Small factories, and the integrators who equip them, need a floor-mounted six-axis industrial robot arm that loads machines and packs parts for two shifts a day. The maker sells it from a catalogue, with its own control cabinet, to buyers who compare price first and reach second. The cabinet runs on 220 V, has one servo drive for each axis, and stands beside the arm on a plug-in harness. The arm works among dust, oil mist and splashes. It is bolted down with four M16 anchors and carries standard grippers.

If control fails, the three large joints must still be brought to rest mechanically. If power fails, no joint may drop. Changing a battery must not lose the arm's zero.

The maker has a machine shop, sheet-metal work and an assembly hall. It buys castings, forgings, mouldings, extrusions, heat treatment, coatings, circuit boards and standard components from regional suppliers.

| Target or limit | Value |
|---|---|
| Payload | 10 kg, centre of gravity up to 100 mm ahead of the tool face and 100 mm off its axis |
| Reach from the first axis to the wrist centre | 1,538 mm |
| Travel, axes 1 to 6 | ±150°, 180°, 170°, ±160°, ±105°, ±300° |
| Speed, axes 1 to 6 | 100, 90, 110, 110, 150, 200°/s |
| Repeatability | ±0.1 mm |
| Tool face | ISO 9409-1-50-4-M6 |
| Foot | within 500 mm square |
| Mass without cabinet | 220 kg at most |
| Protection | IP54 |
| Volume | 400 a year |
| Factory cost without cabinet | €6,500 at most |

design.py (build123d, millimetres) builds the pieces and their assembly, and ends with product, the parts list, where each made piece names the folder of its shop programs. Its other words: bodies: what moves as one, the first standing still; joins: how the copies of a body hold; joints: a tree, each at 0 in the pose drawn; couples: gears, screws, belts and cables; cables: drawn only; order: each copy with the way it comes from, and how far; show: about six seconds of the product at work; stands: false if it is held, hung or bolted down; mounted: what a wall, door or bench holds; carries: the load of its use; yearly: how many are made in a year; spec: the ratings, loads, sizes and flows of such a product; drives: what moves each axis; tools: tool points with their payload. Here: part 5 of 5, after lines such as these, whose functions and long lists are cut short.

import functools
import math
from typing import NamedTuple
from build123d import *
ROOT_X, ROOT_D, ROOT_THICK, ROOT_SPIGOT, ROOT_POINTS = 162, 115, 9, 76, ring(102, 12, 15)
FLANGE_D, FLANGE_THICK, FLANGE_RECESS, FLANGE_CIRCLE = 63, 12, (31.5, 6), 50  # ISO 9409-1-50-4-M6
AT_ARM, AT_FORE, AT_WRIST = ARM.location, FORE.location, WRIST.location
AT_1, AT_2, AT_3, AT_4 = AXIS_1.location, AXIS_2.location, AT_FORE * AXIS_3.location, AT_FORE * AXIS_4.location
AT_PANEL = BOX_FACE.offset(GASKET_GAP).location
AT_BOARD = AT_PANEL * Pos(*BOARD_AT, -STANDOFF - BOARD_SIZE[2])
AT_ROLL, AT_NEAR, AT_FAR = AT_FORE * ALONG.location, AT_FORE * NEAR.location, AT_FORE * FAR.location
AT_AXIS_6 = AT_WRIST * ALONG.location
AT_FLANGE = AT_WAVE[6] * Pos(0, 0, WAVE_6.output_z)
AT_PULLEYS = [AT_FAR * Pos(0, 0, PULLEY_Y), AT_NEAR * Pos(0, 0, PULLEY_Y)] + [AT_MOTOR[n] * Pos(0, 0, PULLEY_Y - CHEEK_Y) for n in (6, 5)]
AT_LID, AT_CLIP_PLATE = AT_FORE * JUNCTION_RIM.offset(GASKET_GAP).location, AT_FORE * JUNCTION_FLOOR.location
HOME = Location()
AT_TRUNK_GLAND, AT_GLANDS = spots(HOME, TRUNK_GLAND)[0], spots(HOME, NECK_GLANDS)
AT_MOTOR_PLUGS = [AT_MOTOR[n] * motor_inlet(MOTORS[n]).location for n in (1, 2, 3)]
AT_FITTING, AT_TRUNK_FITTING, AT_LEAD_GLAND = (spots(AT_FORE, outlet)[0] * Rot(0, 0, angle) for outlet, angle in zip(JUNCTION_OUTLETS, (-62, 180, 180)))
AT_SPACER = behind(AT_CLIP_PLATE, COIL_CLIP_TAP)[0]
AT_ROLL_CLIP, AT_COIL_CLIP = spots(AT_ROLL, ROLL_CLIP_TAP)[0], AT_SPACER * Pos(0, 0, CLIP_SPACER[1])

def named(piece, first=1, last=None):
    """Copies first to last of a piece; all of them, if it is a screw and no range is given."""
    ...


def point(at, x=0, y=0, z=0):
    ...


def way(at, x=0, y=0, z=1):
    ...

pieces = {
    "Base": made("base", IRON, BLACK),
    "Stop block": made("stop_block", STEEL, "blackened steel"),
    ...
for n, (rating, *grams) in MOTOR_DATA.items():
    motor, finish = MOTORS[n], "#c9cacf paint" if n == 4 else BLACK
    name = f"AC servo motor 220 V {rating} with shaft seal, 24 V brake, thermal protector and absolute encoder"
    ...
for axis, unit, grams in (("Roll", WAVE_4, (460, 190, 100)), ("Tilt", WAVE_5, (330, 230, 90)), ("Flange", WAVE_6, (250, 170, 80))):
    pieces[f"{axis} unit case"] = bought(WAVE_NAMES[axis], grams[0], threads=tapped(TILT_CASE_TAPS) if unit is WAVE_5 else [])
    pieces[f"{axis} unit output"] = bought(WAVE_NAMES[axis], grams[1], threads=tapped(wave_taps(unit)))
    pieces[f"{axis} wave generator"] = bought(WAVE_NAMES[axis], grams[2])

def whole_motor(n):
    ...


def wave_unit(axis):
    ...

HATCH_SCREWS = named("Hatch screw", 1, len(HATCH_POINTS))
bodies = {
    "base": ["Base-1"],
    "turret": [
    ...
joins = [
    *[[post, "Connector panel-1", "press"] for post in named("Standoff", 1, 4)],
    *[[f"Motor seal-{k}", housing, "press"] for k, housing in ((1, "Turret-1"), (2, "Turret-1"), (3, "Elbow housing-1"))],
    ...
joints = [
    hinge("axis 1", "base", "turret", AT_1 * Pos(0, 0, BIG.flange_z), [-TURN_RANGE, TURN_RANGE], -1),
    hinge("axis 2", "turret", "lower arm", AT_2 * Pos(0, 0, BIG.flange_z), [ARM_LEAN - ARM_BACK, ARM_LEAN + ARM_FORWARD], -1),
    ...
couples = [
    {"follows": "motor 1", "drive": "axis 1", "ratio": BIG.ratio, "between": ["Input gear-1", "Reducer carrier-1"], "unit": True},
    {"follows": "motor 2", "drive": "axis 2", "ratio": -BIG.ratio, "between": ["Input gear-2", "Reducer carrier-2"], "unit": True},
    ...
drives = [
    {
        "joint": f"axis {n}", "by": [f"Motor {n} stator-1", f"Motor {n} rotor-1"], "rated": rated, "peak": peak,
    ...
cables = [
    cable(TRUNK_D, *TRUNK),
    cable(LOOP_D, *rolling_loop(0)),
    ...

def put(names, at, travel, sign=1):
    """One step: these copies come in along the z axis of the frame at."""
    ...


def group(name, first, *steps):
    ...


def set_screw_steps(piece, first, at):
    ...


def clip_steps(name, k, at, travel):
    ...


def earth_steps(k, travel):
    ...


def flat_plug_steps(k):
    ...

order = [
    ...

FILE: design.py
    group(
        "flange motor", "Flange motor plate-1", put(whole_motor(6), AT_NEAR, 40, -1), put(named("Flange motor screw"), AT_NEAR, 120, -1),
        put("Flange motor pulley-1", AT_NEAR, 30), *set_screw_steps("Pulley set screw", 3, AT_PULLEYS[2]), *flat_plug_steps(2),
    ),
    group(
        "forearm",
        "Forearm-1",
        put("@wrist body", AT_AXIS_6, 120),
        put("@tilt drive", AT_FAR, 40),
        put(named("Input cap screw"), AT_FAR, 40),
        put(named("Tilt output screw"), AT_NEAR, 110),
        put("@cross shaft", AT_NEAR, 60),
        put(named("Trunnion screw"), AT_NEAR, 55),
        put("@bearing cap", AT_NEAR, 45),
        put(named("Cap screw"), AT_NEAR, 40),
        put("@flange input", AT_AXIS_6, 60),
        put(named("Sleeve screw"), AT_AXIS_6, 35),
        put("Flange wave generator-1", AT_AXIS_6, 30),
        put("Flange generator screw-1", AT_AXIS_6, 20),
        put(wave_unit("Flange"), AT_AXIS_6, 30),
        put(named("Flange unit screw"), AT_AXIS_6, 45),
        put("Wrist nose-1", AT_AXIS_6, 40),
        put(named("Nose screw"), AT_AXIS_6, 45),
        put("Dowel-3", AT_AXIS_6, 15),
        put("Tool flange-1", AT_AXIS_6, 20),
        put(named("Flange screw"), AT_AXIS_6, 25),
        put("@tilt motor", AT_FAR, 125),
        put(named("Plate screw", 1, 4), AT_FAR, 30),
        *flat_plug_steps(1),
        put("@flange motor", AT_NEAR, 125),
        put(named("Plate screw", 5), AT_NEAR, 30),
        # Each belt is looped on the motor's pulley, slid over the open end of the wrist's pulley, and tensioned at the plate's slots
        {"put": ["Tilt belt-1", "Flange belt-1"], "in_place": "wound"},
        put("Side gasket-1", AT_NEAR, 30),
        put("Side cover-1", AT_NEAR, 30),
        put(named("Side screw", 1, 7), AT_NEAR, 35),
        put("Side gasket-2", AT_FAR, 30),
        put("Side cover-2", AT_FAR, 30),
        put(named("Side screw", 8), AT_FAR, 35),
    ),
    # The forearm comes with its two finished leads: their sockets go in through the shaft and its window, and twice round it
    put("Cable grommet-1", AT_4, 30),
    put("@forearm", AT_4, 30),
    *[
        {"put": [name], "path": [[25 * v for v in way(AT_4)], [60 * v for v in way(AT_4, x, -y, 0)]]}
        for name, (x, y) in zip(named("Root screw"), ROOT_POINTS)
    ],
    *clip_steps("Roll clip-1", 6, AT_ROLL_CLIP, 110),
    group("clip plate", "Clip plate-1", *[put(name, AT_SPACER, 25) for name in ("Clip spacer-1", "Roll clip-2", "Coil clip screw-1")]),
    put("@clip plate", AT_LID, 90),
    put(named("Clip plate screw"), AT_LID, 65),
    put("Trunk gland-1", HOME, 20),
    put(named("Conduit gland", 1, 2), AT_GLANDS[0], 15),
    *[put(f"Motor plug-{n}", AT_MOTOR_PLUGS[n - 1], 20) for n in (1, 2, 3)],
    *[step for k in (1, 2) for step in clip_steps(f"Trunk clip-{k}", k + 3, AT_ARM, 50)],
    *earth_steps(3, 45),
    *clip_steps("Earth clip-2", 8, AT_ARM, 45),
    put("Lead gland-1", AT_LEAD_GLAND, 15),
    put("Angle fitting-1", AT_FITTING, 15),
    put("Trunk fitting-1", AT_TRUNK_FITTING, 15),
    *[put([f"Lead socket-{k}", f"Lead plug-{k}"], AT_LID, 40) for k in (2, 3, 1, 4)],  # mated in the hand, and laid in
    {"put": ["Plug tie-1"], "in_place": "tied"},
    put("Junction gasket-1", AT_LID, 15),
    put("Junction lid-1", AT_LID, 15),
    put(named("Lid screw"), AT_LID, 20),
    put("Hatch gasket-1", HOME, 20),
    put("Hatch-1", HOME, 20),
    put(HATCH_SCREWS, HOME, 20),
    group(
        "panel",
        "Connector panel-1",
        put(named("Standoff", 1, 4), AT_PANEL, 30),
        put("Battery board-1", AT_BOARD, 20, -1),
        put(named("Board screw"), AT_BOARD, 20, -1),
        put(["Power socket-1", "Signal socket-1"], AT_PANEL, 25),
        put(named("Socket screw"), AT_PANEL, 35),
    ),
    put("Panel gasket-1", AT_PANEL, 20),
    put("@panel", AT_PANEL, 40),
    put(named("Panel screw"), AT_PANEL, 20),
    *[put(name, AT_PANEL, 20) for name in ("Door gasket-1", "Battery door-1", named("Door screw"))],
]

product = {
    "name": "Six-axis industrial robot arm, 10 kg, 1538 mm",
    "yearly": 400,
    "pieces": pieces,
    "bodies": bodies,
    "joins": joins,
    "joints": joints,
    "couples": couples,
    "drives": drives,
    "tools": [{"on": "Tool flange-1", "at": point(AT_FLANGE, z=FLANGE_THICK), "payload_kg": 10}],
    "carries": [{"on": ["Tool flange-1"], "newtons": 100}],
    "cables": cables,
    "order": order,
    "show": [
        {"move": {"axis 1": -50, "axis 2": 62, "axis 3": -28, "axis 5": 45}, "seconds": 1.4},
        {"move": {"axis 2": 76, "axis 3": -30, "axis 5": 33, "axis 6": -90}, "seconds": 0.6},
        {"move": {"axis 2": 35, "axis 3": -45, "axis 5": 80}, "seconds": 0.8},
        {"move": {"axis 1": 70, "axis 2": 58, "axis 3": -50, "axis 4": 90, "axis 5": -60, "axis 6": 280}, "seconds": 1.8},
        {"move": {"axis 1": 0, "axis 2": 0, "axis 3": 0, "axis 4": 0, "axis 5": 0, "axis 6": 0}, "seconds": 1.6},
    ],
    "stands": False,
    "mounted": ["Base-1"],
    "spec": {"grams": 175000, "volts": 220, "ip": 54, "mates": [["Tool flange-1", "PCD 50"]]},
}
